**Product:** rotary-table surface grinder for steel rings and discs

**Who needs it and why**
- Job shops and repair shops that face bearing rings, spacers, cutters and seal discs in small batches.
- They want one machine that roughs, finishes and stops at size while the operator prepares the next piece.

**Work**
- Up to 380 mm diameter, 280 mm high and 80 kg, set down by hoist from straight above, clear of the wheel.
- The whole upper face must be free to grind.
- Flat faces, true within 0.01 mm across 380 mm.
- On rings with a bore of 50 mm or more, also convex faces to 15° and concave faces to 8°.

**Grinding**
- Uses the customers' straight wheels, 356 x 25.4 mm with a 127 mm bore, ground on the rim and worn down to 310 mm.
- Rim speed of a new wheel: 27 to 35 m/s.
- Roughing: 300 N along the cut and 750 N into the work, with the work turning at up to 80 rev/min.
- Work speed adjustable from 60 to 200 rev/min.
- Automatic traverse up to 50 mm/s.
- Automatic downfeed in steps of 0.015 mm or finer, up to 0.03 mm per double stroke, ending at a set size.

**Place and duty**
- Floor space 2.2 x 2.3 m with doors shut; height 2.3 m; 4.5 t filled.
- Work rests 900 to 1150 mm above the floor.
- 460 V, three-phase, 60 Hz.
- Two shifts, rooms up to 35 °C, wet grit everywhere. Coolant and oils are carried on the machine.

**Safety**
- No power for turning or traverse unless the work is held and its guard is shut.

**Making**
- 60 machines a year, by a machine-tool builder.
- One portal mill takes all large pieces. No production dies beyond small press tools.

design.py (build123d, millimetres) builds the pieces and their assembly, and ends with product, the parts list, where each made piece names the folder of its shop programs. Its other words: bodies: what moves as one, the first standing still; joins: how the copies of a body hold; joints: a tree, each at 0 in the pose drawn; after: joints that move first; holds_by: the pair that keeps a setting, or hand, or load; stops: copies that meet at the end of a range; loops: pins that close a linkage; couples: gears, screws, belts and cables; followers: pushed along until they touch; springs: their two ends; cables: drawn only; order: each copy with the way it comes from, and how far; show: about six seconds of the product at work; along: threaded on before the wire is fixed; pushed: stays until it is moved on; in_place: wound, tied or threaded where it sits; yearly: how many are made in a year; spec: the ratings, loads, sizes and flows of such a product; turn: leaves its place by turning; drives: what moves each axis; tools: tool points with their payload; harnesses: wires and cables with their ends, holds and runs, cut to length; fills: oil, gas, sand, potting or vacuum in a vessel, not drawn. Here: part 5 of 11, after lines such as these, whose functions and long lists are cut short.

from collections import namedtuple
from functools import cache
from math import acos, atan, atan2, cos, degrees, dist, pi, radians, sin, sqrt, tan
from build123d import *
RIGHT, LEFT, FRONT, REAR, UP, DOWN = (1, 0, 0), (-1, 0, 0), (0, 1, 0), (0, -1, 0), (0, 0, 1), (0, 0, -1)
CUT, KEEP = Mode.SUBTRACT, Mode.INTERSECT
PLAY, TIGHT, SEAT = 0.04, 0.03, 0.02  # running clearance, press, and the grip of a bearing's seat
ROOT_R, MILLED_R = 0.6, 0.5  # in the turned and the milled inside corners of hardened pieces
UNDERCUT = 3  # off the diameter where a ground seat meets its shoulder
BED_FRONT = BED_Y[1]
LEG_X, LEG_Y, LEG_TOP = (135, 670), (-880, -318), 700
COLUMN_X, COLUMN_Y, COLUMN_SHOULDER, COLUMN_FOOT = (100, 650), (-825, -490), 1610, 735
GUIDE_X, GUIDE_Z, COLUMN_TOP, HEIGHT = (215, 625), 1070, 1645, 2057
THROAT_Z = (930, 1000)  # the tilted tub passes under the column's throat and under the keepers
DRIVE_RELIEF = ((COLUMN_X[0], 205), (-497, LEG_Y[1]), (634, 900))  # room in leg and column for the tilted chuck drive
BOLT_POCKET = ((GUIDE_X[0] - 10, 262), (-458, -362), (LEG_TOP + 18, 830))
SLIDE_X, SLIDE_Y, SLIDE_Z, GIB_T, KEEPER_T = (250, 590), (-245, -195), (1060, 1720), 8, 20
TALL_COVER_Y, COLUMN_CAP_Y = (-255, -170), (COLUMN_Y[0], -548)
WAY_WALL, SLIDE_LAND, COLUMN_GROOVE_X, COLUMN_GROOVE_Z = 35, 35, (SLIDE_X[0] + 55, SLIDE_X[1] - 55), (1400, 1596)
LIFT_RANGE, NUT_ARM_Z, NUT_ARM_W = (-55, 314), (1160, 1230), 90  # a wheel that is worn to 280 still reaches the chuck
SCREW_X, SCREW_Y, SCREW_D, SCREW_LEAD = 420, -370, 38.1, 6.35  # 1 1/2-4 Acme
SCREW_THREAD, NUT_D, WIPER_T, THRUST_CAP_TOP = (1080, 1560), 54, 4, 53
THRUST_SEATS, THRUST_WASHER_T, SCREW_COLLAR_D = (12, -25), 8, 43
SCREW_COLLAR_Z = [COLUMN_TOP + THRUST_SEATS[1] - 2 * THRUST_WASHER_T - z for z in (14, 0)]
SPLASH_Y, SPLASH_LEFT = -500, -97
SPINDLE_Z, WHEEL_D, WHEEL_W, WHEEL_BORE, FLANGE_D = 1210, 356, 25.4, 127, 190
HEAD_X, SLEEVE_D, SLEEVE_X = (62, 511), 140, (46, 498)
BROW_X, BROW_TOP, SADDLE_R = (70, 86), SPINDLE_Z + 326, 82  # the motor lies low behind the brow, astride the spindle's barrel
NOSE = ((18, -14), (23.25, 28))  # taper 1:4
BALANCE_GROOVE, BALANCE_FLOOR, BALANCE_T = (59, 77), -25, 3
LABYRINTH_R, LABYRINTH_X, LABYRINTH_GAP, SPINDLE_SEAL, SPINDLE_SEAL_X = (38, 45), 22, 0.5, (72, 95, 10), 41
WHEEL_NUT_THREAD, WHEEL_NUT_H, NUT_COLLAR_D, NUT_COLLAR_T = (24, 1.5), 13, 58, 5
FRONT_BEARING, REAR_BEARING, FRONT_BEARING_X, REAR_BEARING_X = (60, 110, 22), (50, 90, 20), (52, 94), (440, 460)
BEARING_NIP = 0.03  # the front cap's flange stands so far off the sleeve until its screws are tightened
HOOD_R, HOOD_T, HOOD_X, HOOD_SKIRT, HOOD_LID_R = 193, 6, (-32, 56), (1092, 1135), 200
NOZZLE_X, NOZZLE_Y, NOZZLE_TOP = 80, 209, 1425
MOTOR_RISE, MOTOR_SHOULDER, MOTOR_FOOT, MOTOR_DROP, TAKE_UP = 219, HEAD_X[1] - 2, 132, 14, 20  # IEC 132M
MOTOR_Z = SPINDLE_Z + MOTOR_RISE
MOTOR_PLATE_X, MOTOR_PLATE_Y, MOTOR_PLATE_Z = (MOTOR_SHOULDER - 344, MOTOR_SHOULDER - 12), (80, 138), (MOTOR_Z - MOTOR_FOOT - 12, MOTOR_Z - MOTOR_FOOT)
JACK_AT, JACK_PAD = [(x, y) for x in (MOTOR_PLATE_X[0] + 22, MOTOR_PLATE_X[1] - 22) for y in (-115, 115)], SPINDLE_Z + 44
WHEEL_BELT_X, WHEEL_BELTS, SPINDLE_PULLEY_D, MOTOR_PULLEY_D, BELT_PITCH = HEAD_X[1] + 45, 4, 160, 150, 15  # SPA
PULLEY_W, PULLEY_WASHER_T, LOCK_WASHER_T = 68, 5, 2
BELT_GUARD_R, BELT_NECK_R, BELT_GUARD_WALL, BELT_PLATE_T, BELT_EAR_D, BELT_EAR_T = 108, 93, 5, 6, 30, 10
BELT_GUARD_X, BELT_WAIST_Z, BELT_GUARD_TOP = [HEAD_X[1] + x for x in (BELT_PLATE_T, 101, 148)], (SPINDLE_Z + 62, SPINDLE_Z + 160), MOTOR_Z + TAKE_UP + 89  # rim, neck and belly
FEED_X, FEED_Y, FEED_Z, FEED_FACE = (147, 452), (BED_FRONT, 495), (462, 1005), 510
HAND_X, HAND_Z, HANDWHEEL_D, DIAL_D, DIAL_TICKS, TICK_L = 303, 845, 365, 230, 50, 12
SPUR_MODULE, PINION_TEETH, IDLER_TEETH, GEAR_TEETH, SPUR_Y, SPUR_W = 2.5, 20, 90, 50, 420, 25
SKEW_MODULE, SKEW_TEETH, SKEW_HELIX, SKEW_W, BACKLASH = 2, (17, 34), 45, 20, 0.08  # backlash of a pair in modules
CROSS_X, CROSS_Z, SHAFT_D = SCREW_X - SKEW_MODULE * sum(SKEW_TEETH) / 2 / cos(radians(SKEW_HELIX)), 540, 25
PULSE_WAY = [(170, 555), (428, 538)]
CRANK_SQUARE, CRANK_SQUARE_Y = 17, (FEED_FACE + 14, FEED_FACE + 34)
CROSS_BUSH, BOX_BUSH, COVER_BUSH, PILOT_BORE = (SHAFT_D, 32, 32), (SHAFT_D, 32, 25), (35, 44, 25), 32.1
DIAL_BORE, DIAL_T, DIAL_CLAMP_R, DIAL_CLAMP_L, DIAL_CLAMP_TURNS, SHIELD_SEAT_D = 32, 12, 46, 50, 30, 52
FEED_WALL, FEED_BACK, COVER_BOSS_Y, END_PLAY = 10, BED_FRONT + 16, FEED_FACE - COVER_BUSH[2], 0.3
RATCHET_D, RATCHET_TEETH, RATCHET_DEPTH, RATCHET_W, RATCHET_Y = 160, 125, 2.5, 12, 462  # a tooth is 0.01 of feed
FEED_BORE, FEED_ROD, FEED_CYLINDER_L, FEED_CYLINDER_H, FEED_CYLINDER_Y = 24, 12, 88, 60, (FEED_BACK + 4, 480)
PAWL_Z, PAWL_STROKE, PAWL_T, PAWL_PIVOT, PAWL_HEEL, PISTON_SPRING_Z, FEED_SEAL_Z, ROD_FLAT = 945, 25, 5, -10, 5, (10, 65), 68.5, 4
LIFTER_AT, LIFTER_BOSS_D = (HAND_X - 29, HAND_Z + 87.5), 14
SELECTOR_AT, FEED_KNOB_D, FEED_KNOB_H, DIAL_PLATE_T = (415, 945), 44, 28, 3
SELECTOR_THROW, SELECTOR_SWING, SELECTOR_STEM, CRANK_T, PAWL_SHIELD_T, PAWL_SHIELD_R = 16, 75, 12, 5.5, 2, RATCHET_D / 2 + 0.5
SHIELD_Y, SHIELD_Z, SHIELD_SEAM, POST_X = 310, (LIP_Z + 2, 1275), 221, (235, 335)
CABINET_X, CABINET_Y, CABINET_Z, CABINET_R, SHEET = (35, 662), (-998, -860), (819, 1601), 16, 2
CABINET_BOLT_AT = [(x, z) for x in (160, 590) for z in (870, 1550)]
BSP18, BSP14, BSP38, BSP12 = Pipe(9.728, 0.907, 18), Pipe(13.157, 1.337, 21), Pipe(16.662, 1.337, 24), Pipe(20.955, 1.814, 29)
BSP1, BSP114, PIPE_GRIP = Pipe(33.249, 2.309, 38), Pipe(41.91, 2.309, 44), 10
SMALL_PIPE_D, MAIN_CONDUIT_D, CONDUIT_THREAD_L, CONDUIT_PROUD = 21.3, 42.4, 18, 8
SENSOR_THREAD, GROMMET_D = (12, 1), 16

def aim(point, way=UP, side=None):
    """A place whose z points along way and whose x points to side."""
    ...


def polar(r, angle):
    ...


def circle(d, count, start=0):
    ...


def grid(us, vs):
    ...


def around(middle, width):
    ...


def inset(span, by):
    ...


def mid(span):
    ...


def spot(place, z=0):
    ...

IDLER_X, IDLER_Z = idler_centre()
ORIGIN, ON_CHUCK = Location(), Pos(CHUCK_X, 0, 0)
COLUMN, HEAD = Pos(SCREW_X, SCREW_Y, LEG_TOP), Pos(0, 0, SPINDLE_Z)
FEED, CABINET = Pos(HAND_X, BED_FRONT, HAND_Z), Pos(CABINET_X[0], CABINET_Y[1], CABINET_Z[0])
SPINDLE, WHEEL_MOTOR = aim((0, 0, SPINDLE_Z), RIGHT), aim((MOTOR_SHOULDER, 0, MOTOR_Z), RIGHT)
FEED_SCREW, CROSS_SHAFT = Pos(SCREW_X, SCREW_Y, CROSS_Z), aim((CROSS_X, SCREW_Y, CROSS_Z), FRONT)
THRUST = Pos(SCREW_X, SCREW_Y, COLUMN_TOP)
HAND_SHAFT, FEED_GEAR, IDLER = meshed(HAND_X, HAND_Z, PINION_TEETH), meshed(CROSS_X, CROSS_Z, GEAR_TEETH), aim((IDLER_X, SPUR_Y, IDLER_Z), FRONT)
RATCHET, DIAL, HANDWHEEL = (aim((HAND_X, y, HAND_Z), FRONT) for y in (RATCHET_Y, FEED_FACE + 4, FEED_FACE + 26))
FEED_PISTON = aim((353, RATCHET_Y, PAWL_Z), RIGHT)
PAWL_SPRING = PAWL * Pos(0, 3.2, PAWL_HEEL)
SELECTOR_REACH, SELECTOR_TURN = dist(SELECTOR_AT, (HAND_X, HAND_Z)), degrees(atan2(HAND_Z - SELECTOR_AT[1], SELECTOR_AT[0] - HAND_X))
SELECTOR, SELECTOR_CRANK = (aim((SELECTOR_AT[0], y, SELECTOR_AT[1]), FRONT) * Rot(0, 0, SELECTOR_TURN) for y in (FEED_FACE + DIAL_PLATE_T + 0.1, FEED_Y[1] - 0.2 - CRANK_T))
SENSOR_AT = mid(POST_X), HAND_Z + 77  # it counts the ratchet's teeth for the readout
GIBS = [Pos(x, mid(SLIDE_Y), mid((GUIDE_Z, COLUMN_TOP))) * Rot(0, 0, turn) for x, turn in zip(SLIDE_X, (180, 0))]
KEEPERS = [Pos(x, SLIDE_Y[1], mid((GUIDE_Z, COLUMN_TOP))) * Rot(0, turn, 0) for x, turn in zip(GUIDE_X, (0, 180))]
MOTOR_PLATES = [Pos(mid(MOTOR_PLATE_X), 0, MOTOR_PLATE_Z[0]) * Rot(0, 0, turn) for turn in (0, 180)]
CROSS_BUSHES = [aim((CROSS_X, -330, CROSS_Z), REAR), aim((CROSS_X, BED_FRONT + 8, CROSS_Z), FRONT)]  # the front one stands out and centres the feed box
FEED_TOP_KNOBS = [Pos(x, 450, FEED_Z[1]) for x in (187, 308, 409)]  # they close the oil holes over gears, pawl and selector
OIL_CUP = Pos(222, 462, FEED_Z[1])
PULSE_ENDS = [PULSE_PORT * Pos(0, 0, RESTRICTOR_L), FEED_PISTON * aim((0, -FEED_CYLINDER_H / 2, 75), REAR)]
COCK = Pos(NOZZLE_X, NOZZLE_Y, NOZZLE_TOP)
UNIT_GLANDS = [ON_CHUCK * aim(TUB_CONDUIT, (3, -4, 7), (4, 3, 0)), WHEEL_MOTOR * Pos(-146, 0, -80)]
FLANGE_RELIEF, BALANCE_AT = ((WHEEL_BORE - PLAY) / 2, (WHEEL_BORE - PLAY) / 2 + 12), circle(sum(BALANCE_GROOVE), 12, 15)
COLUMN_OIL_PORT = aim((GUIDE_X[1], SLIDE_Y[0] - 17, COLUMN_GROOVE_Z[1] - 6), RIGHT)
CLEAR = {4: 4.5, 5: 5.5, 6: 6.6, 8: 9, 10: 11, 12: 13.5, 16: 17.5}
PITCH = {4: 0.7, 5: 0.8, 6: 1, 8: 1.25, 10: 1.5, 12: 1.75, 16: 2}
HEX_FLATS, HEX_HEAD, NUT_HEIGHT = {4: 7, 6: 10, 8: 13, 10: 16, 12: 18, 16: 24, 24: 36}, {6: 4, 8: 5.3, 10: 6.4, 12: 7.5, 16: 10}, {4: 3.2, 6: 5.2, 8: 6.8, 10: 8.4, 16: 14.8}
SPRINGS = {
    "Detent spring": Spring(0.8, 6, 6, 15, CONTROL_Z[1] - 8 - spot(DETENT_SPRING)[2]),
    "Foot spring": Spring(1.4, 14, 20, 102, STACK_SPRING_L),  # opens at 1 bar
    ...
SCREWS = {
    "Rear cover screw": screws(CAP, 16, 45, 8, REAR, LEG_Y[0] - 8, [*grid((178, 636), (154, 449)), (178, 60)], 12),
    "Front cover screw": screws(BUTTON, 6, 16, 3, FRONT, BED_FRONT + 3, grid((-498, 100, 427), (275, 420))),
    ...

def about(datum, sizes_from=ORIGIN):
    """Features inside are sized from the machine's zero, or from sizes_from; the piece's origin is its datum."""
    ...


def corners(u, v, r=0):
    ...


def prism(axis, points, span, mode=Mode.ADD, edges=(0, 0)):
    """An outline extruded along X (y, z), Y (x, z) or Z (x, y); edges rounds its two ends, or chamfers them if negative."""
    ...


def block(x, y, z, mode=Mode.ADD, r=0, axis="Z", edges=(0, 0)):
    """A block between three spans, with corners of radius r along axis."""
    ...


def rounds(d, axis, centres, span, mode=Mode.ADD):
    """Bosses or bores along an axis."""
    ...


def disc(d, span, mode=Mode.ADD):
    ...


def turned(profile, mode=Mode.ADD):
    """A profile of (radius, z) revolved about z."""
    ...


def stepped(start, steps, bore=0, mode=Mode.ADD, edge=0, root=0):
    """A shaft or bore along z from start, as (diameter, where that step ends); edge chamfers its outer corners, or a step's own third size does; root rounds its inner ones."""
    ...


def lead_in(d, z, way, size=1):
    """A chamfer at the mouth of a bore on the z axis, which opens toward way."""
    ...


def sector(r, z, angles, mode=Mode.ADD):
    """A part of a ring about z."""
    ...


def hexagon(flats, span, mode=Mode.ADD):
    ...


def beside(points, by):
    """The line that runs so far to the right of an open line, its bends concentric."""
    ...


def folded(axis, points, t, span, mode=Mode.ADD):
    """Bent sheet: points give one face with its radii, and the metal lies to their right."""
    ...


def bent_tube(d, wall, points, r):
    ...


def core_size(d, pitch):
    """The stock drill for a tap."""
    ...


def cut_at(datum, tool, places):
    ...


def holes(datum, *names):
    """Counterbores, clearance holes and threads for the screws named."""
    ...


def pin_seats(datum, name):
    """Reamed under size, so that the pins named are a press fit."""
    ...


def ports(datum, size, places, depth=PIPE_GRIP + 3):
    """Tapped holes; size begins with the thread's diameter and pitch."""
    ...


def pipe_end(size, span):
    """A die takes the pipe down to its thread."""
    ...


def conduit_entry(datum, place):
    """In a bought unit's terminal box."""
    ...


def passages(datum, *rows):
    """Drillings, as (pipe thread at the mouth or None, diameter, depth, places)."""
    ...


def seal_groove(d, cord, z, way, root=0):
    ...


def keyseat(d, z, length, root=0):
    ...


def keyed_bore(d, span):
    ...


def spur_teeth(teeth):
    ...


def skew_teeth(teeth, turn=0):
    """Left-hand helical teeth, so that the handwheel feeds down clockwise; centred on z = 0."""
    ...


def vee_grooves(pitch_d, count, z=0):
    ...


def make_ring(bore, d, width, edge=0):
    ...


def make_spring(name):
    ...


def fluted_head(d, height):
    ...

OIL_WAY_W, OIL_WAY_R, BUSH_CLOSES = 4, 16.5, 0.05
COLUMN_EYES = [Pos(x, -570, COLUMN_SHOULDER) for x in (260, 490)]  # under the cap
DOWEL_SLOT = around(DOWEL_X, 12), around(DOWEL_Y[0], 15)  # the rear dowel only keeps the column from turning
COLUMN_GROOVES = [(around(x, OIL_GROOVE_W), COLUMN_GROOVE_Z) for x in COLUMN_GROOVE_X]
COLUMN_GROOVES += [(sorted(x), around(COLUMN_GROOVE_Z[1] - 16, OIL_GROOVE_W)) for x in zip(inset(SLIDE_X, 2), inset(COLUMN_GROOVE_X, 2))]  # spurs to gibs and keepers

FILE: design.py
def column_casting():
    face, back, channel = SLIDE_Y[0], SLIDE_Y[0] - WAY_WALL, inset(SLIDE_X, -GIB_T)
    with BuildPart() as piece, about(COLUMN):
        block(COLUMN_X, COLUMN_Y, (LEG_TOP, COLUMN_SHOULDER), r=20)
        prism("Y", [(COLUMN_X[0] - 1, LEG_TOP), (LEG_X[0] + 8, LEG_TOP), (LEG_X[0] + 8, 812), (COLUMN_X[0] - 1, 845)], COLUMN_Y, CUT)
        block(LEG_X, LEG_Y, (LEG_TOP, COLUMN_FOOT), r=12, edges=(0, 5))
        prism("X", [(COLUMN_Y[1] - 30, LEG_TOP), (LEG_Y[1], LEG_TOP), (LEG_Y[1], THROAT_Z[0], 20), (face, THROAT_Z[1], 10), (face, COLUMN_TOP), (COLUMN_Y[1] - 30, COLUMN_TOP, 15)], GUIDE_X)
        for lip in zip(GUIDE_X, channel):
            block(lip, SLIDE_Y, (GUIDE_Z, COLUMN_TOP))
        # Cored rooms with a shelf between them
        for z in ((860, 1200), (1222, COLUMN_SHOULDER - 25)):
            block(inset(COLUMN_X, 25), inset(COLUMN_Y, 25), z, CUT, 15)
        block((175, 625), inset(COLUMN_Y, 25), (COLUMN_FOOT, 870), CUT, 15)
        block((200, 550), (-760, -600), (LEG_TOP, COLUMN_SHOULDER), CUT, 40)
        prism("X", [(COLUMN_Y[1], COLUMN_FOOT, 10), (LEG_Y[1] - 25, COLUMN_FOOT, 10), (LEG_Y[1] - 25, THROAT_Z[0] + 12), (back, THROAT_Z[1] + 4), (back, COLUMN_TOP - 30, 10), (COLUMN_Y[1], COLUMN_TOP - 30, 10)], inset(GUIDE_X, 28), CUT)
        rounds(150, "Y", grid((SCREW_X,), (1030, 1400)), (COLUMN_Y[1] - 31, COLUMN_Y[1] + 1), CUT)
        block((GUIDE_X[0], BOLT_POCKET[0][1] + 25), (COLUMN_Y[1], LEG_Y[1]), (COLUMN_FOOT, BOLT_POCKET[2][1] + 25))
        block(*BOLT_POCKET, CUT, 10)
        block(*DRIVE_RELIEF, CUT)
        # The ends of the nut arm's slot stop the slide
        block(around(SCREW_X, NUT_ARM_W + 24), (back - 1, face), (NUT_ARM_Z[0] + LIFT_RANGE[0], NUT_ARM_Z[1] + LIFT_RANGE[1]), CUT, 10, "Y")
        rounds(42, "Z", [(SCREW_X, SCREW_Y)], (LEG_TOP, COLUMN_FOOT + 10), CUT)
        rounds(50, "Y", CABINET_BOLT_AT, (CABINET_Y[1], COLUMN_Y[0] + 5))
    return piece.part


def make_column():
    face, (_, gallery, level) = SLIDE_Y[0], spot(COLUMN_OIL_PORT)
    with BuildPart() as piece:
        add(column_casting())
        with about(COLUMN):
            rounds(60, "Z", [(SCREW_X, SCREW_Y)], (COLUMN_TOP - 31, COLUMN_TOP), CUT)
            block(*DOWEL_SLOT, (LEG_TOP, COLUMN_FOOT), CUT, 5)
            # The way oil's tube comes out at the side; a gallery feeds a groove on each side of the slot
            rounds(20, "X", [(-440, 1440)], (GUIDE_X[1] - 29, GUIDE_X[1]), CUT)
            for x, z in COLUMN_GROOVES:
                block(x, (face - 2, face), z, CUT, 2.5, "Y")
        passages(COLUMN, (BSP18, 6, GUIDE_X[1] - COLUMN_GROOVE_X[0] + 4, [COLUMN_OIL_PORT]), (None, 5, face - gallery, [aim((x, face, level), FRONT) for x in COLUMN_GROOVE_X]))
        ports(COLUMN, (16, PITCH[16]), COLUMN_EYES, 26)
        holes(COLUMN, "Column screw", "Column cap screw", "Gib screw", "Keeper screw", "Thrust housing screw", "Tall cover screw", "Splash guard screw", "Splash stay screw", "Cabinet screw", "Column dowel")
    return piece.part


def column_cap_casting():
    z = (COLUMN_SHOULDER, COLUMN_SHOULDER + 52)
    with BuildPart() as piece, about(COLUMN):
        block(COLUMN_X, COLUMN_CAP_Y, z, r=20, edges=(0, 18))
        block(inset(COLUMN_X, 8), inset(COLUMN_CAP_Y, 8), (z[0], z[1] - 8), CUT, 12, edges=(0, 10))
        rounds(22, "Z", [spot(place)[:2] for place in SCREWS["Column cap screw"].places], (z[0], z[1] - 4))
    return piece.part


def make_column_cap():
    with BuildPart() as piece:
        add(column_cap_casting())
        holes(COLUMN, "Column cap screw")
    return piece.part


def make_gib():
    """The tips of its screws sit in dimples, so that it can't creep."""
    with BuildPart() as piece:
        block((0, GIB_T), around(0, SLIDE_Y[1] - SLIDE_Y[0] - 1), around(0, COLUMN_TOP - GUIDE_Z))
        passages(GIBS[1], (None, 11, SCREWS["Gib screw"].length - 0.3, SCREWS["Gib screw"].places))
    return piece.part


def make_keeper():
    with BuildPart() as piece:
        block((0, 65), (0, KEEPER_T), around(0, COLUMN_TOP - GUIDE_Z))
        holes(KEEPERS[0], "Keeper screw")
    return piece.part


def make_tall_cover():
    (x0, x1), (y0, y1) = inset(GUIDE_X, SHEET), inset(TALL_COVER_Y, SHEET)
    with BuildPart() as piece, about(COLUMN):
        folded("Z", [(x0 + 25, y1), (x0, y1, 10), (x0, y0, 10), (x1, y0, 10), (x1, y1, 10), (x1 - 25, y1)], SHEET, (COLUMN_TOP, HEIGHT - SHEET))
    return piece.part


def make_tall_cover_front():
    with BuildPart() as piece, about(COLUMN):
        block(inset(GUIDE_X, SHEET + 25), (TALL_COVER_Y[1] - SHEET, TALL_COVER_Y[1]), (COLUMN_TOP, HEIGHT - SHEET))
    return piece.part


def make_tall_cover_foot():
    y = TALL_COVER_Y[0]
    with BuildPart() as piece:
        with about(COLUMN):
            block(inset(GUIDE_X, 20), (y - 30, y), (COLUMN_TOP, COLUMN_TOP + 6))
        holes(COLUMN, "Tall cover screw")
    return piece.part


def make_tall_cover_top():
    with BuildPart() as piece, about(COLUMN):
        block(GUIDE_X, TALL_COVER_Y, (HEIGHT - SHEET, HEIGHT), r=10 + SHEET)
    return piece.part


SPLASH_KNEE, SPLASH_TIP = (SPLASH_Y, 1435), (-385, 1526)


def make_splash_guard():
    """Its lower corner is cut away for the chuck's drive."""
    with BuildPart() as piece, about(COLUMN):
        folded("X", [(SPLASH_Y, 770), (*SPLASH_KNEE, 6), SPLASH_TIP], 3, (SPLASH_LEFT, COLUMN_X[0]))
        prism("Y", [(SPLASH_LEFT, 995), (32, 900), (40, 770), (SPLASH_LEFT, 770)], around(SPLASH_Y, 10), CUT)
    return piece.part


def make_splash_flange():
    with BuildPart() as piece:
        with about(COLUMN):
            block((COLUMN_X[0] - 3, COLUMN_X[0]), (-565, SPLASH_Y), (830, SPLASH_KNEE[1] - 5))
        holes(COLUMN, "Splash guard screw")
    return piece.part


def make_splash_stay():
    x, y = COLUMN_X[0] + 6, COLUMN_Y[1] + 6
    with BuildPart() as piece:
        with about(COLUMN):
            folded("Z", [(x, SPLASH_TIP[0] - 5), (x, y, 9), (175, y)], 6, (1465, 1550))
        holes(COLUMN, "Splash stay screw")
    return piece.part


# ---------------------------------------------------------------- Wheel slide and spindle

SLEEVE_RELIEF = (190, 390)


def wheel_slide_casting(stock=0):
    z = SPINDLE_Z
    brow = [(100, z + 20), (150, z + 190, 30), (72, BROW_TOP, 20), (SLIDE_Y[1] + 8, BROW_TOP, 20), (SLIDE_Y[1] + 8, z + 20, 20)]  # keeps spray from the motor and the way
    with BuildPart() as piece:
        with about(HEAD, SPINDLE):
            turned([(0, HEAD_X[0]), (122, HEAD_X[0], 4), (122, 175, 20), (108, 210, 20), (108, HEAD_X[1], 4), (0, HEAD_X[1])])
        with about(HEAD):
            block((BROW_X[1] + 8, HEAD_X[1]), (-130, 130), (JACK_PAD, z + 130), CUT)
            rounds(2 * SADDLE_R, "X", [(0, z)], HEAD_X)
            prism("X", brow, BROW_X, edges=(6, 4))
            block(inset(SLIDE_X, PLAY), inset(SLIDE_Y, PLAY), SLIDE_Z)
            block((SLIDE_X[0] + SLIDE_LAND + 2, HEAD_X[1] - 6), (SLIDE_Y[1] - 1, 0), (z - 104, JACK_PAD), r=12, axis="Y")
            block(MOTOR_PLATE_X, around(0, 2 * MOTOR_PLATE_Y[1]), (JACK_PAD - 42, JACK_PAD), r=20)
            block((320, 450), (SLIDE_Y[1] + 2, -110), (z - 80, JACK_PAD), CUT, 15)
            block(around(SCREW_X, NUT_ARM_W), (SCREW_Y - 45, SLIDE_Y[0] + 20), NUT_ARM_Z, r=15)
            block(around(SCREW_X, 40), (SCREW_Y + 52, SLIDE_Y[0] - 12), NUT_ARM_Z, CUT, 12)
            rounds(32, "Y", [(SCREW_X, SLIDE_Z[1] - 45)], SLIDE_Y, CUT)  # for a sling
        with about(HEAD, SPINDLE):
            stepped(HEAD_X[0], [(SLEEVE_D - 2 * stock, SLEEVE_RELIEF[0]), (SLEEVE_D + 6, SLEEVE_RELIEF[1]), (SLEEVE_D - 2 * stock, HEAD_X[1])], mode=CUT)
    return piece.part


def make_wheel_slide():
    with BuildPart() as piece:
        add(wheel_slide_casting())
        with about(HEAD):
            rounds(NUT_D, "Z", [(SCREW_X, SCREW_Y)], NUT_ARM_Z, CUT)
        ports(HEAD, (16, PITCH[16]), [Pos(x, y, JACK_PAD) for x, y in JACK_AT], 28)
        holes(HEAD, "Feed nut screw", "Sleeve screw", "Hood screw", "Belt plate screw", "Slot cover screw")
    return piece.part


def make_slide_wiper():
    """Scrapes the column's way"""
    with BuildPart() as piece:
        with about(HEAD):
            block(inset(SLIDE_X, PLAY), (SLIDE_Y[0] - 0.3, SLIDE_Y[0] + 36), (SLIDE_Z[0] - WIPER_T, SLIDE_Z[0]))
        holes(HEAD, "Slot cover screw")
    return piece.part


def make_slot_cover():
    """It clamps the wiper, and its tongue keeps grit from the feed screw when the slide is up"""
    y, z = SLIDE_Y[0] + 2 + SHEET, SLIDE_Z[0] - WIPER_T - SHEET
    end = NUT_ARM_Z[0] + LIFT_RANGE[0] - LIFT_RANGE[1] - 6
    with BuildPart() as piece:
        with about(HEAD):
            folded("X", [(SLIDE_Y[0] + 36, z), (y, z, 2), (y, end)], SHEET, inset(SLIDE_X, 2))
            for side in zip(SLIDE_X, around(SCREW_X, NUT_ARM_W + 50)):
                block(side, SLIDE_Y, (end, z - 16), CUT)
        holes(HEAD, "Slot cover screw")
    return piece.part


def make_feed_nut():
    with BuildPart() as piece:
        stepped(-14, [(88, 0, 0.5), (NUT_D - PLAY, NUT_ARM_Z[1] - NUT_ARM_Z[0], 1)], SCREW_D)
        lead_in(SCREW_D, NUT_ARM_Z[1] - NUT_ARM_Z[0], 1, 4)  # a well for the oil that comes down the screw
        holes(Pos(SCREW_X, SCREW_Y, NUT_ARM_Z[0]), "Feed nut screw")
    return piece.part


def make_feed_screw():
    with BuildPart() as piece:
        with Locations((0, 0, -CROSS_Z)):
            stepped(CROSS_Z - 32, [(SHAFT_D - SEAT, CROSS_Z + SKEW_W / 2), (30 - PLAY, SCREW_THREAD[0]), (SCREW_D, SCREW_THREAD[1]), (30 - PLAY, SCREW_COLLAR_Z[0]),
                                   (SCREW_COLLAR_D, SCREW_COLLAR_Z[1]), (30 - PLAY, COLUMN_TOP + 25), (27.7, COLUMN_TOP + 28), (30, COLUMN_TOP + 40)], edge=0.5)
        pin_seats(FEED_SCREW, "Screw gear pin")
    return piece.part


def make_thrust_housing():
    """The upper bearing carries the slide and the lower one keeps the screw from rising; the locknut draws both up against the screw's collar"""
    top, under = inset(THRUST_SEATS, 7)
    with BuildPart() as piece:
        stepped(under, [(60 - PLAY, 0), (108, 12), (68, top)], 30, edge=0.5)
        for seat, mouth, way in zip(THRUST_SEATS, (top, under), (1, -1)):
            disc(52 - SEAT, (seat, mouth), CUT)
            lead_in(52 - SEAT, mouth, way, 0.5)
        block((0, OIL_WAY_R), around(0, OIL_WAY_W), THRUST_SEATS, CUT)
        holes(THRUST, "Thrust housing screw")
    return piece.part


def make_thrust_cap():
    """Its cup oils the thrust bearing; what runs over goes down the screw, through nut and bush, and on to the crossed gears"""
    with BuildPart() as piece:
        turned([(0, 12), (36.5, 12), (36.5, THRUST_CAP_TOP, 4), (0, THRUST_CAP_TOP)])
        stepped(12, [(68 - 2 * TIGHT, 20), (62, 43), (8, THRUST_CAP_TOP)], mode=CUT)
        lead_in(68 - 2 * TIGHT, 12, -1, 0.5)
    return piece.part


def make_spindle_sleeve():
    """The front pair of bearings is clamped in it, and the rear pair floats"""
    with BuildPart() as piece:
        stepped(SLEEVE_X[0], [(180, HEAD_X[0], 1), (SLEEVE_D - PLAY, SLEEVE_X[1], 2)])
        stepped(SLEEVE_X[0], [(FRONT_BEARING[1], FRONT_BEARING_X[1] + FRONT_BEARING[2]), (98, REAR_BEARING_X[0] - 10), (REAR_BEARING[1] + SEAT, SLEEVE_X[1])], mode=CUT)
        lead_in(FRONT_BEARING[1], SLEEVE_X[0], -1)
        lead_in(REAR_BEARING[1] + SEAT, SLEEVE_X[1], 1)
        holes(SPINDLE, "Sleeve screw", "Front cap screw", "Rear cap screw")
    return piece.part


FRONT_NUT_X, REAR_NUT_X = FRONT_BEARING_X[1] + FRONT_BEARING[2], REAR_BEARING_X[1] + REAR_BEARING[2]
PULLEY_X, SPACER_L = around(WHEEL_BELT_X, PULLEY_W), FRONT_BEARING_X[1] - FRONT_BEARING_X[0] - FRONT_BEARING[2]


def make_wheel_spindle():
    """Each thread and each ground seat ends in a relief"""
    (front, *_), (rear, *_), tip = FRONT_BEARING, REAR_BEARING, NOSE[0][1]
    with BuildPart() as piece:
        turned([(0, -30), (12, -30, -1), (12, tip - 3), (10.85, tip - 3, ROOT_R), (10.85, tip, ROOT_R), *NOSE, (NOSE[1][0], 33, ROOT_R), (30, 33), (30, 34), (0, 34)])
        stepped(33, [(SPINDLE_SEAL[0], FRONT_BEARING_X[0]), (front - UNDERCUT, FRONT_BEARING_X[0] + 3), (front + SEAT, FRONT_NUT_X - 2), (front - UNDERCUT, FRONT_NUT_X + 2), (front, FRONT_NUT_X + 14),
                     (57, REAR_BEARING_X[0]), (rear - UNDERCUT, REAR_BEARING_X[0] + 3), (rear + SEAT, REAR_NUT_X - 1), (rear - UNDERCUT, REAR_NUT_X + 2), (rear, REAR_NUT_X + 14),
                     (47.5, PULLEY_X[0]), (42 - UNDERCUT, PULLEY_X[0] + 3), (42 - SEAT, PULLEY_X[1] - 1)], edge=0.5, root=ROOT_R)
        keyseat(42, WHEEL_BELT_X, 50, MILLED_R)
        holes(SPINDLE, "Spindle pulley screw")
    return piece.part


def make_inner_spacer():
    return make_ring(FRONT_BEARING[0] + PLAY, 72, SPACER_L, 0.5)


def make_outer_spacer():
    return make_ring(98, FRONT_BEARING[1] - PLAY, SPACER_L, 0.5)


CAP_DRAIN = aim((0, -71, SPINDLE_SEAL_X - 2.5), REAR)
HUB_GROOVE = inset(LABYRINTH_R, -LABYRINTH_GAP), (LABYRINTH_X - 1.5, NOSE[1][1])


def make_front_cap():
    """Its nose has a gutter, and runs in a groove of the wheel's hub. What passes this labyrinth drains out below, ahead of the lip seal.
    Its spigot is ground to suit the bearings, so that it clamps their outer rings"""
    face, (bore, nose) = SLEEVE_X[0] - 12, (2 * r for r in LABYRINTH_R)
    with BuildPart() as piece:
        stepped(LABYRINTH_X, [(nose, face - 4), (nose - 6, face), (142, SLEEVE_X[0] - BEARING_NIP), (FRONT_BEARING[1] - 2 * PLAY, FRONT_BEARING_X[0])], edge=0.5)
        stepped(LABYRINTH_X, [(bore, face), (SPINDLE_SEAL[0] + 0.6, SPINDLE_SEAL_X - 5), (90, SPINDLE_SEAL_X), (SPINDLE_SEAL[1], FRONT_BEARING_X[0])], mode=CUT)
        lead_in(SPINDLE_SEAL[1], FRONT_BEARING_X[0], 1)
        passages(ORIGIN, (None, 4, 27, [CAP_DRAIN]))
        holes(SPINDLE, "Front cap screw")
    return piece.part


def make_rear_cap():
    """Its recess leaves the spindle's shoulder 4 to grow."""
    with BuildPart() as piece:
        stepped(SLEEVE_X[1] - 4, [(REAR_BEARING[1] - PLAY, SLEEVE_X[1]), (134, SLEEVE_X[1] + 12)], 48, edge=0.5)
        disc(76, (SLEEVE_X[1] - 4, SLEEVE_X[1]), CUT)
        holes(SPINDLE, "Rear cap screw")
    return piece.part


def make_wheel_nut():
    """Its collar bridges the hub's bore and bears on the hub's face"""
    with BuildPart() as piece:
        stepped(0, [(NUT_COLLAR_D, NUT_COLLAR_T)], edge=0.5)
        hexagon(HEX_FLATS[24], (NUT_COLLAR_T, WHEEL_NUT_H))
        disc(WHEEL_NUT_THREAD[0], (0, WHEEL_NUT_H), CUT)
    return piece.part


def make_wheel_hub():
    """A wheel arbor 127, relieved so that it grips at its rim."""
    (r0, z0), (r1, z1), side, seat = *NOSE, WHEEL_W / 2, (WHEEL_BORE - PLAY) / 2
    with BuildPart() as piece:
        turned([(r0, z0), (r0, z0 - 2), (32, z0 - 2, -0.5), (32, -9), (seat, -9, -1), (seat, side), (FLANGE_D / 2, side), (FLANGE_D / 2, side + 9), (70, z1), (r1, z1)])
        turned(corners(FLANGE_RELIEF, (side, side + 1)), CUT)
        turned(corners(*HUB_GROOVE), CUT)
        holes(SPINDLE, "Wheel flange screw")
    return piece.part


def make_wheel_flange():
    """Its groove takes the balance weights, and its ring of holes their screws or the bridge that draws the hub off its taper"""
    side, bore = -WHEEL_W / 2, 32.05
    with BuildPart() as piece:
        turned([(bore, -27), (81, -27), (FLANGE_D / 2, side - 9), (FLANGE_D / 2, side), (60, side), (60, -10), (bore, -10, -0.5)])
        turned(corners(FLANGE_RELIEF, (side - 1, side)), CUT)
        turned(corners(BALANCE_GROOVE, (-27, BALANCE_FLOOR)), CUT)
        rounds(6, "Z", BALANCE_AT, (-27, side), CUT)
        holes(SPINDLE, "Wheel flange screw")
    return piece.part


def make_balance_weight():
    """Its slot reaches from one hole to the next; the three together make up 0 to 3200 g mm"""
    with BuildPart() as piece:
        sector((BALANCE_GROOVE[0] + 0.4, BALANCE_GROOVE[1]), (-BALANCE_T, 0), (-25, 25))
        with BuildSketch():
            SlotArc(Edge.make_three_point_arc(*[polar(mid(BALANCE_GROOVE), turn) for turn in (-15, 0, 15)]), CLEAR[6])
        extrude(amount=-BALANCE_T, mode=CUT)
    return piece.part


def make_wheel_pulley(pitch_d, bore):
    span = around(0, PULLEY_X[1] - PULLEY_X[0])
    with BuildPart() as piece:
        disc(pitch_d + 5.5, span)
        vee_grooves(pitch_d, WHEEL_BELTS)
        keyed_bore(bore, span)
        lead_in(bore, span[0], -1)
    return piece.part


def make_spindle_pulley():
    return make_wheel_pulley(SPINDLE_PULLEY_D, 42)


def make_motor_pulley():
    return make_wheel_pulley(MOTOR_PULLEY_D, 38)


def make_pulley_spacer():
    """Between the motor shaft's shoulder and its pulley"""
    return make_ring(38 + 2 * PLAY, 45, PULLEY_X[0] - MOTOR_SHOULDER, 0.5)


def make_pulley_washer():
    return make_ring(CLEAR[12], 56, PULLEY_WASHER_T)


def make_wheel_motor():
    """IEC 132M feet; z runs along the shaft from its shoulder, y is up."""
    with BuildPart() as piece:
        turned([(0, -405), (122, -405, 60), (122, -320), (116, -320), (116, -45), (120, -45), (120, -6, 30), (45, -6), (45, 0), (0, 0)])
        for side in (-1, 1):
            block((side * 70, side * 128), (-MOTOR_FOOT, 14 - MOTOR_FOOT), (-290, -66))
            block((side * 70, side * 86), (-MOTOR_FOOT, -70), (-290, -66))
        block((-166, -100), (-55, 55), (-190, -80), r=10, axis="X", edges=(4, 0))
        disc(45.1, (-60, 0), CUT)
        conduit_entry(WHEEL_MOTOR, UNIT_GLANDS[1])
        holes(WHEEL_MOTOR, "Wheel motor screw")
    return piece.part


def make_wheel_motor_shaft():
    with BuildPart() as piece:
        stepped(-59.9, [(45, 0), (38, 80)])
        keyseat(38, WHEEL_BELT_X - MOTOR_SHOULDER, 50)
        holes(WHEEL_MOTOR, "Motor pulley screw")
    return piece.part


def make_motor_plate():
    """One under each pair of feet, on either side of the barrel; jacked up on two studs to tension the belts, and let down to change them"""
    with BuildPart() as piece:
        with about(MOTOR_PLATES[0]):
            block(MOTOR_PLATE_X, MOTOR_PLATE_Y, MOTOR_PLATE_Z, r=15)
            rounds(CLEAR[16], "Z", JACK_AT, MOTOR_PLATE_Z, CUT)
        holes(MOTOR_PLATES[0], "Wheel motor screw")
    return piece.part


def belt_outline(wall, span, mode=Mode.ADD):
    """Round about the spindle's pulley, drawn in at the waist, and flat on top."""
    r, neck, foot, top, (low, high) = BELT_GUARD_R - wall, BELT_NECK_R - wall, SPINDLE_Z - BELT_GUARD_R + wall, BELT_GUARD_TOP - wall, BELT_WAIST_Z
    side = [(r, foot, r - 1), (r, low - 20, 100), (neck, high - 20, 100), (neck, top, 50 - wall)]
    prism("X", [*side, *((-y, z, corner) for y, z, corner in side[::-1])], span, mode)


def belt_ears(span):
    rounds(BELT_EAR_D, "X", [spot(place)[1:] for place in SCREWS["Belt guard screw"].places], span)


def belt_guard_body(wall):
    """The neck flares out into the belly over the spindle's end."""
    (rim, neck, belly), (low, high), foot, top = BELT_GUARD_X, BELT_WAIST_Z, SPINDLE_Z - 2 * BELT_GUARD_R, BELT_GUARD_TOP + 10
    face = beside([(belly, foot), (belly, low, 40), (neck, high, 40), (neck, top)], -wall)
    with BuildPart(mode=Mode.PRIVATE) as body:
        belt_outline(wall, (rim, belly + 1))
        prism("Y", [(rim, foot), *face, (rim, top)], around(0, 3 * BELT_GUARD_R), KEEP)
        skin = [face for face in body.faces() if face.normal_at().X > 0.5]
        fillet([edge for face in skin for edge in face.edges() if sum(edge in other.edges() for other in skin) == 1], 14 - wall)
    return body.part


def make_belt_plate():
    span = (HEAD_X[1], HEAD_X[1] + BELT_PLATE_T)
    with BuildPart() as piece:
        with about(HEAD):
            belt_outline(0, span)
            belt_ears(span)
            rounds(54, "X", [(0, SPINDLE_Z)], span, CUT)
            block(span, (-26, 26), (MOTOR_Z - 26 - MOTOR_DROP, MOTOR_Z + 26 + TAKE_UP), CUT, 25, "X")
        holes(HEAD, "Belt plate screw", "Belt guard screw")
    return piece.part


def belt_guard_casting():
    outside, room = belt_guard_body(0), belt_guard_body(BELT_GUARD_WALL)
    with BuildPart() as piece, about(HEAD):
        add(outside)
        belt_ears((BELT_GUARD_X[0], BELT_GUARD_X[0] + BELT_EAR_T))
        add(room, mode=CUT)
    return piece.part


def make_belt_guard():
    with BuildPart() as piece:
        add(belt_guard_casting())
        holes(HEAD, "Belt guard screw")
    return piece.part


def hood_arch(r, span, mode=Mode.ADD, edge=0):
    left, right, foot = (span[0], -r, SPINDLE_Z), (span[0], r, SPINDLE_Z), HOOD_SKIRT[0] - 30
    legs = Wire.make_polygon([right, (span[0], r, foot), (span[0], -r, foot), left], close=False)
    arch = Solid.extrude(Face(Wire([Edge.make_three_point_arc(left, (span[0], 0, SPINDLE_Z + r), right), *legs.edges()])), (span[1] - span[0], 0, 0))
    add(arch.fillet(edge, arch.faces().sort_by(Axis.X)[0].edges()) if edge else arch, mode=mode)


def hood_mouth():
    """The lower edge rises toward the nozzle."""
    prism("X", [(-210, 1000), (210, 1000), (210, HOOD_SKIRT[1]), (175, HOOD_SKIRT[1]), (110, HOOD_SKIRT[0]), (-210, HOOD_SKIRT[0])], (-60, 70), CUT)


def make_hood_back():
    with BuildPart() as piece:
        with about(HEAD):
            hood_arch(HOOD_R, (HOOD_X[1], HEAD_X[0]))
            hood_mouth()
            rounds(182, "X", [(0, SPINDLE_Z)], (HOOD_X[1], HEAD_X[0]), CUT)
        holes(HEAD, "Hood screw")
    return piece.part

def make_hood_band():
    with BuildPart() as piece:
        with about(HEAD):
            hood_arch(HOOD_R, HOOD_X)
            hood_arch(HOOD_R - HOOD_T, HOOD_X, CUT)
            hood_mouth()
        holes(HEAD, "Hood lid screw")
    return piece.part


def hood_lid_casting():
    with BuildPart() as piece, about(HEAD):
        hood_arch(HOOD_LID_R, (HOOD_X[0] - 9, HOOD_X[0] + 20), edge=9)
        hood_arch(HOOD_R + 0.5, (HOOD_X[0] - 2.5, HOOD_X[0] + 20), CUT, 2.5)
        hood_mouth()
    return piece.part


def make_hood_lid():
    with BuildPart() as piece:
        add(hood_lid_casting())
        holes(HEAD, "Hood lid screw")
    return piece.part


NOZZLE_CLAMP = aim((NOZZLE_X + SMALL_PIPE_D / 2, NOZZLE_Y, 1380), RIGHT)
NOZZLE_PIPE = SMALL_PIPE_D, 2.6, [(NOZZLE_X, NOZZLE_Y, NOZZLE_TOP), (NOZZLE_X, NOZZLE_Y, 1215), (0, NOZZLE_Y, 1125), (0, 156, 1092)], 45  # diameter, wall, corners, radius


def make_nozzle_bracket():
    z = (1240, 1398)
    with BuildPart() as piece:
        with about(HEAD):
            block((36, 106), (170, 228), z, r=4, axis="X")
            hood_arch(HOOD_R, (30, 110), CUT)
            rounds(21.5, "Z", [(NOZZLE_X, NOZZLE_Y)], z, CUT)
        with about(HEAD, NOZZLE_CLAMP):
            disc(8, (-3, 20), CUT)
    return piece.part


def make_nozzle_pipe():
    with BuildPart() as piece:
        with about(HEAD):
            bent_tube(*NOZZLE_PIPE)
        with about(HEAD, COCK):
            pipe_end(BSP12, (-PIPE_GRIP, 0))
    return piece.part


def make_tommy_screw():
    with BuildPart() as piece:
        stepped(0, [(8, 30), (14, 46)])
        rounds(6, "Y", [(0, 39)], (-52, 52))
    return piece.part


def make_coolant_cock():
    with BuildPart() as piece:
        hexagon(30, (-PIPE_GRIP, 45))
        rounds(24, "Y", [(0, 18)], (0, 22))
        block((-4, 4), (20, 24), (10, 58))
        stepped(-PIPE_GRIP, [(BSP12.d, 3), (13, 32), (BSP12.d, 45)], mode=CUT)
    return piece.part


# ---------------------------------------------------------------- Downfeed

def hub_bore(span):
    disc(SHAFT_D, span, CUT)
    for z, way in zip(span, (-1, 1)):
        lead_in(SHAFT_D, z, way, 0.5)


def make_screw_gear():
    with BuildPart() as piece:
        skew_teeth(SKEW_TEETH[1], 180 / SKEW_TEETH[1])
        stepped(-31, [(40, 0)], edge=1)
        hub_bore((-31, SKEW_W / 2))
        holes(FEED_SCREW, "Screw gear pin")
    return piece.part


def make_cross_pinion():
    end = spot(CROSS_BUSHES[0])[1] - SCREW_Y - 2 * END_PLAY
    with BuildPart() as piece:
        skew_teeth(SKEW_TEETH[0])
        stepped(0, [(41, SKEW_W / 2), (38, end, 1)], root=ROOT_R)
        hub_bore((-SKEW_W / 2, end))
        holes(CROSS_SHAFT, "Cross pinion pin")
    return piece.part


def cross_shaft_blank():
    with BuildPart() as piece:
        stepped(-12, [(SHAFT_D - PLAY, CRANK_SQUARE_Y[1] - SCREW_Y)], edge=1.5)
    return piece.part


def make_cross_shaft():
    """Its square stands out of the feed box and takes a crank or a nut runner, for a coarse feed of 3.175 a turn."""
    square = [y - SCREW_Y for y in CRANK_SQUARE_Y]
    with BuildPart() as piece:
        add(cross_shaft_blank())
        with PolarLocations(0, 4):
            block((CRANK_SQUARE / 2, SHAFT_D), around(0, SHAFT_D), square, CUT)
        pin_seats(CROSS_SHAFT, "Cross pinion pin")
        pin_seats(CROSS_SHAFT, "Feed gear pin")
    return piece.part


def make_feed_gear():
    with BuildPart() as piece:
        spur_teeth(GEAR_TEETH)
        stepped(SPUR_W / 2, [(45, SPUR_W + 22)], edge=1)
        hub_bore((0, SPUR_W + 22))
        holes(FEED_GEAR, "Feed gear pin")
    return piece.part


def make_idler_gear():
    with BuildPart() as piece:
        spur_teeth(IDLER_TEETH)
        hub_bore((0, SPUR_W))
        rounds(50, "Z", circle(125, 4), (0, SPUR_W), CUT)
    return piece.part


IDLER_THREAD, IDLER_HEAD = (-24, -4), (SPUR_W + 0.1, SPUR_W + 8)


def make_idler_stud():
    with BuildPart() as piece:
        stepped(IDLER_THREAD[0], [(16, IDLER_THREAD[1], 1.2), (13, -END_PLAY), (SHAFT_D - PLAY, IDLER_HEAD[0])])
        hexagon(32, IDLER_HEAD)
    return piece.part


def make_handwheel_shaft():
    """The pinion is cut on it."""
    with BuildPart() as piece:
        spur_teeth(PINION_TEETH)
        stepped(-24, [(SHAFT_D - PLAY, FEED_FACE + 62 - SPUR_Y)], edge=1.5)
        pin_seats(HAND_SHAFT, "Handwheel pin")
    return piece.part


RATCHET_OUTLINE = [polar(RATCHET_D / 2 - depth, 360 * (k + part) / RATCHET_TEETH) for k in range(RATCHET_TEETH) for depth, part in ((0, -0.1), (0, 0), (RATCHET_DEPTH, 0), (RATCHET_DEPTH, 0.1))]
SIZE_GAP, SIZE_GAP_FLOOR, SIZE_GAP_TURN, ZERO_TICK = ((76.5, 84), (-12.1, 12.1)), -3, 6.3, 14


def make_ratchet():
    """It turns with the dial, which sits on its sleeve. Six teeth are missing in the pawl's track: the feed ends there, at the dial's zero, and the wheel sparks out"""
    back, thrust, shoulder = (y - RATCHET_Y for y in (SPUR_Y + SPUR_W, COVER_BOSS_Y - END_PLAY, spot(DIAL)[1]))
    with BuildPart() as piece:
        prism("Z", RATCHET_OUTLINE, around(0, RATCHET_W))
        stepped(back, [(38, -RATCHET_W / 2), (SHIELD_SEAT_D + 14, RATCHET_W / 2, 0), (SHIELD_SEAT_D + 8, thrust), (COVER_BUSH[0] - UNDERCUT, thrust + 3),
                       (COVER_BUSH[0] - PLAY, shoulder, 0.3)], edge=0.5, root=ROOT_R)
        stepped(shoulder - 1, [(DIAL_BORE - SEAT, shoulder + 21)], edge=0.5)
        hub_bore((back, shoulder + 21))
        with Locations(Rot(0, 0, SIZE_GAP_TURN)):
            block(*SIZE_GAP, (SIZE_GAP_FLOOR, RATCHET_W), CUT)
    return piece.part


FEED_PLUG_THREAD, FEED_PLUG_Z = (26, 1.5), FEED_CYLINDER_L - 8


def make_feed_cylinder():
    """The port opens into a wider room, so that the seal passes it unhurt."""
    core = core_size(*FEED_PLUG_THREAD)
    with BuildPart() as piece:
        block([y - RATCHET_Y for y in FEED_CYLINDER_Y], around(0, FEED_CYLINDER_H), (0, FEED_CYLINDER_L))
        stepped(0, [(FEED_ROD, PISTON_SPRING_Z[0]), (FEED_BORE, FEED_SEAL_Z + 4), (core, FEED_PLUG_Z), (FEED_PLUG_THREAD[0], FEED_CYLINDER_L)], mode=CUT)
        passages(FEED_PISTON, (BSP18, 4, 20, PULSE_ENDS[1:]))
        pin_seats(FEED_PISTON, "Guide pin")
        holes(FEED_PISTON, "Feed cylinder screw")
    return piece.part


CLEVIS_W, CLEVIS_Z, ROD_FLAT_Z = PAWL_T + 0.3, (PAWL_PIVOT - 6, PAWL_PIVOT + PAWL_HEEL + 2.5), (-1, PAWL_STROKE + 8)


def make_feed_piston():
    """The rod's flat runs on the guide pin, which keeps the pawl upright, and vents the spring's room."""
    with BuildPart() as piece:
        stepped(CLEVIS_Z[0], [(FEED_ROD - PLAY, PISTON_SPRING_Z[0] + PAWL_STROKE, 0.5), (14, PISTON_SPRING_Z[1]), (FEED_BORE - PLAY, FEED_SEAL_Z + 4.5, 0.5), (FEED_ROD, FEED_PLUG_Z, 0.5)])
        seal_groove(FEED_BORE, 2, FEED_SEAL_Z, -1)
        block(around(0, CLEVIS_W), (-FEED_ROD, FEED_ROD), CLEVIS_Z, CUT)
        block((-FEED_ROD, FEED_ROD), (-FEED_ROD, -ROD_FLAT), ROD_FLAT_Z, CUT)
        cut_at(FEED_PISTON, Solid.make_cylinder(1.75, SPRINGS["Pawl spring"].fitted), [PAWL_SPRING])
        pin_seats(FEED_PISTON, "Pawl pin")
    return piece.part


def make_piston_spring():
    return make_spring("Piston spring")


def make_pawl_spring():
    return make_spring("Pawl spring")


def make_feed_cylinder_plug():
    with BuildPart() as piece:
        disc(FEED_PLUG_THREAD[0], (FEED_PLUG_Z - FEED_CYLINDER_L, 0))
        hexagon(10, (-5, 0), CUT)
    return piece.part


PAWL_DROP = PAWL_Z - HAND_Z - PAWL_SHIELD_R - PAWL_SHIELD_T
PAWL_BORE = 5.03  # runs on a pin of 5 m6
PAWL_HORN = [(-7, -36.5, 2), (-7, -42, 1), (3.5, -54, 1), (5.5, -52, 1)]
PAWL_OUTLINE = [(-PAWL_DROP, -38), *PAWL_HORN, (5.5, PAWL_HEEL, 0.5), (-5, PAWL_HEEL, 4), (-5, -4, 10), (-11.5, -33, 3)]


def make_pawl():
    """At the end of the stroke its horn rides up the lifter pin and takes it out of the teeth, so the handwheel is free while the pressure stays on"""
    with BuildPart() as piece:
        prism("X", PAWL_OUTLINE, around(0, PAWL_T))
        rounds(PAWL_BORE, "X", [(0, 0)], around(0, PAWL_T), CUT)
    return piece.part


def make_pawl_shield():
    """At rest its lip holds the pawl off the ratchet, and the handwheel is free. The selector turns it 6 degrees either way, from no feed to four teeth."""
    r, ends = PAWL_SHIELD_R, (SELECTOR_REACH - SELECTOR_THROW - 1, dist((SELECTOR_REACH, 0), polar(SELECTOR_THROW, SELECTOR_SWING)) - 0.1)
    with BuildPart() as piece:
        folded("X", [(-r, RATCHET_Y - RATCHET_W / 2 - COVER_BOSS_Y), (-r, 0, 3), (0, 0)][::-1], PAWL_SHIELD_T, (-9, 19))
        disc(SHIELD_SEAT_D + 24, (0, PAWL_SHIELD_T))
        with Locations(Rot(0, 0, SELECTOR_TURN)):
            prism("Z", [(0, -14), (ends[1] + 8, -8, 6), (ends[1] + 8, 8, 6), (0, 14)], (0, PAWL_SHIELD_T))
            block(inset(ends, -2.6), (-2.6, 2.6), (0, PAWL_SHIELD_T), CUT, 2.59)
        disc(SHIELD_SEAT_D + 0.3, (0, PAWL_SHIELD_T), CUT)
    return piece.part


SELECTOR_SHOULDER, SELECTOR_SEAL_Z = spot(SELECTOR_CRANK, CRANK_T)[1] - spot(SELECTOR)[1], -10


def make_feed_selector():
    """The drag of its seal keeps the setting."""
    with BuildPart() as piece:
        fluted_head(FEED_KNOB_D, FEED_KNOB_H)
        stepped(SELECTOR_SHOULDER - CRANK_T, [(10 + TIGHT, SELECTOR_SHOULDER, 0.5), (SELECTOR_STEM - PLAY, 0)])
        seal_groove(SELECTOR_STEM, 2, SELECTOR_SEAL_Z, -1)
    return piece.part


def make_selector_crank():
    with BuildPart() as piece:
        stepped(0, [(2 * SELECTOR_THROW + 10, CRANK_T, 0.5)], 10)
        pin_seats(SELECTOR_CRANK, "Crank pin")
    return piece.part


def make_feed_sensor():
    """Its locknut sets it 1 off the ratchet."""
    with BuildPart() as piece:
        stepped(BED_FRONT - RATCHET_Y + RATCHET_W / 2 + 1, [(SENSOR_THREAD[0], 10), (8, 16)])
        hexagon(17, (0, 4))
    return piece.part


def make_grommet():
    with BuildPart() as piece:
        stepped(-2, [(GROMMET_D + 4, 0), (GROMMET_D, 3), (GROMMET_D + 2, 5)], 10, edge=0.5)
    return piece.part


OIL_TUBE = 4, 0.5, [(0, 0, -2), (0, 0, -60), (66, -30, -110), (66, -30, -130)], 12  # from the cup to the pinion


def make_oil_tube():
    with BuildPart() as piece:
        bent_tube(*OIL_TUBE)
    return piece.part


def feed_outline(by, span, mode=Mode.ADD, edges=(0, 0)):
    (x0, x1), (z0, z1) = inset(FEED_X, by), inset(FEED_Z, by)
    prism("Y", [(x0, z0, 8), (x1, z0, 8), (x1, z1, 30 - by), (x0, z1, 30 - by)], span, mode, edges)


FEED_SHAFTS = [(HAND_X, HAND_Z), (IDLER_X, IDLER_Z), (CROSS_X, CROSS_Z)]
FEED_PAD = (spot(FEED_PISTON)[0], 420), around(PAWL_Z, FEED_CYLINDER_H)


def feed_box_casting():
    with BuildPart() as piece, about(FEED):
        feed_outline(0, FEED_Y)
        block((FEED_X[0] - 16, FEED_X[0] + 2), (400, 485), (850, 965), r=10, axis="X", edges=(4, 0))
        block((FEED_X[0] - 10, FEED_X[0] + 2), (400, 470), (500, 780), r=10, axis="X", edges=(4, 0))
        feed_outline(FEED_WALL, (FEED_BACK, FEED_Y[1]), CUT)
        rounds(15, "Y", [spot(place)[::2] for name in ("Feed cover screw", "Feed cover dowel") for place in SCREWS[name].places], FEED_Y)
        rounds(52, "Y", FEED_SHAFTS, (BED_FRONT, SPUR_Y - END_PLAY))
        block(FEED_PAD[0], (BED_FRONT, FEED_CYLINDER_Y[0]), FEED_PAD[1], r=6, axis="Y")
        rounds(34, "Y", [spot(place)[::2] for place in SCREWS["Post screw"].places], (SHIELD_Y + SHEET, BED_FRONT + 2))
    return piece.part


def make_feed_box():
    with BuildPart() as piece:
        add(feed_box_casting())
        with about(FEED):
            for d, centre, start in zip((BOX_BUSH[1], 16, PILOT_BORE), FEED_SHAFTS, (BED_FRONT + 4, BED_FRONT, BED_FRONT)):
                rounds(d, "Y", [centre], (start, SPUR_Y), CUT)
            rounds(18, "Y", PULSE_WAY[1:], (BED_FRONT, FEED_BACK), CUT)
            rounds(SENSOR_THREAD[0], "Y", [SENSOR_AT], (BED_FRONT, FEED_BACK), CUT)
            rounds(8, "Z", [spot(place)[:2] for place in (*FEED_TOP_KNOBS, OIL_CUP)], (FEED_Z[1] - FEED_WALL, FEED_Z[1]), CUT)
        holes(FEED, "Feed box screw", "Feed cover screw", "Feed cylinder screw", "Post screw", "Tube clip screw")
        pin_seats(FEED, "Feed cover dowel")
    return piece.part


COVER_SLOT = [around(at, size) for at, size in zip(spot(SCREWS["Feed cover dowel"].places[1])[::2], (8, 6))]  # the second dowel only keeps the cover from turning


def feed_cover_casting():
    with BuildPart() as piece, about(FEED):
        feed_outline(0, (FEED_Y[1], FEED_FACE), edges=(0, 3))
        rounds(SHIELD_SEAT_D + 12, "Y", FEED_SHAFTS[:1], (COVER_BOSS_Y, FEED_FACE))
        rounds(LIFTER_BOSS_D, "Y", [LIFTER_AT], (COVER_BOSS_Y, FEED_FACE))
        rounds(44, "Y", [(186, 542)], (FEED_FACE, FEED_FACE + 8))
    return piece.part
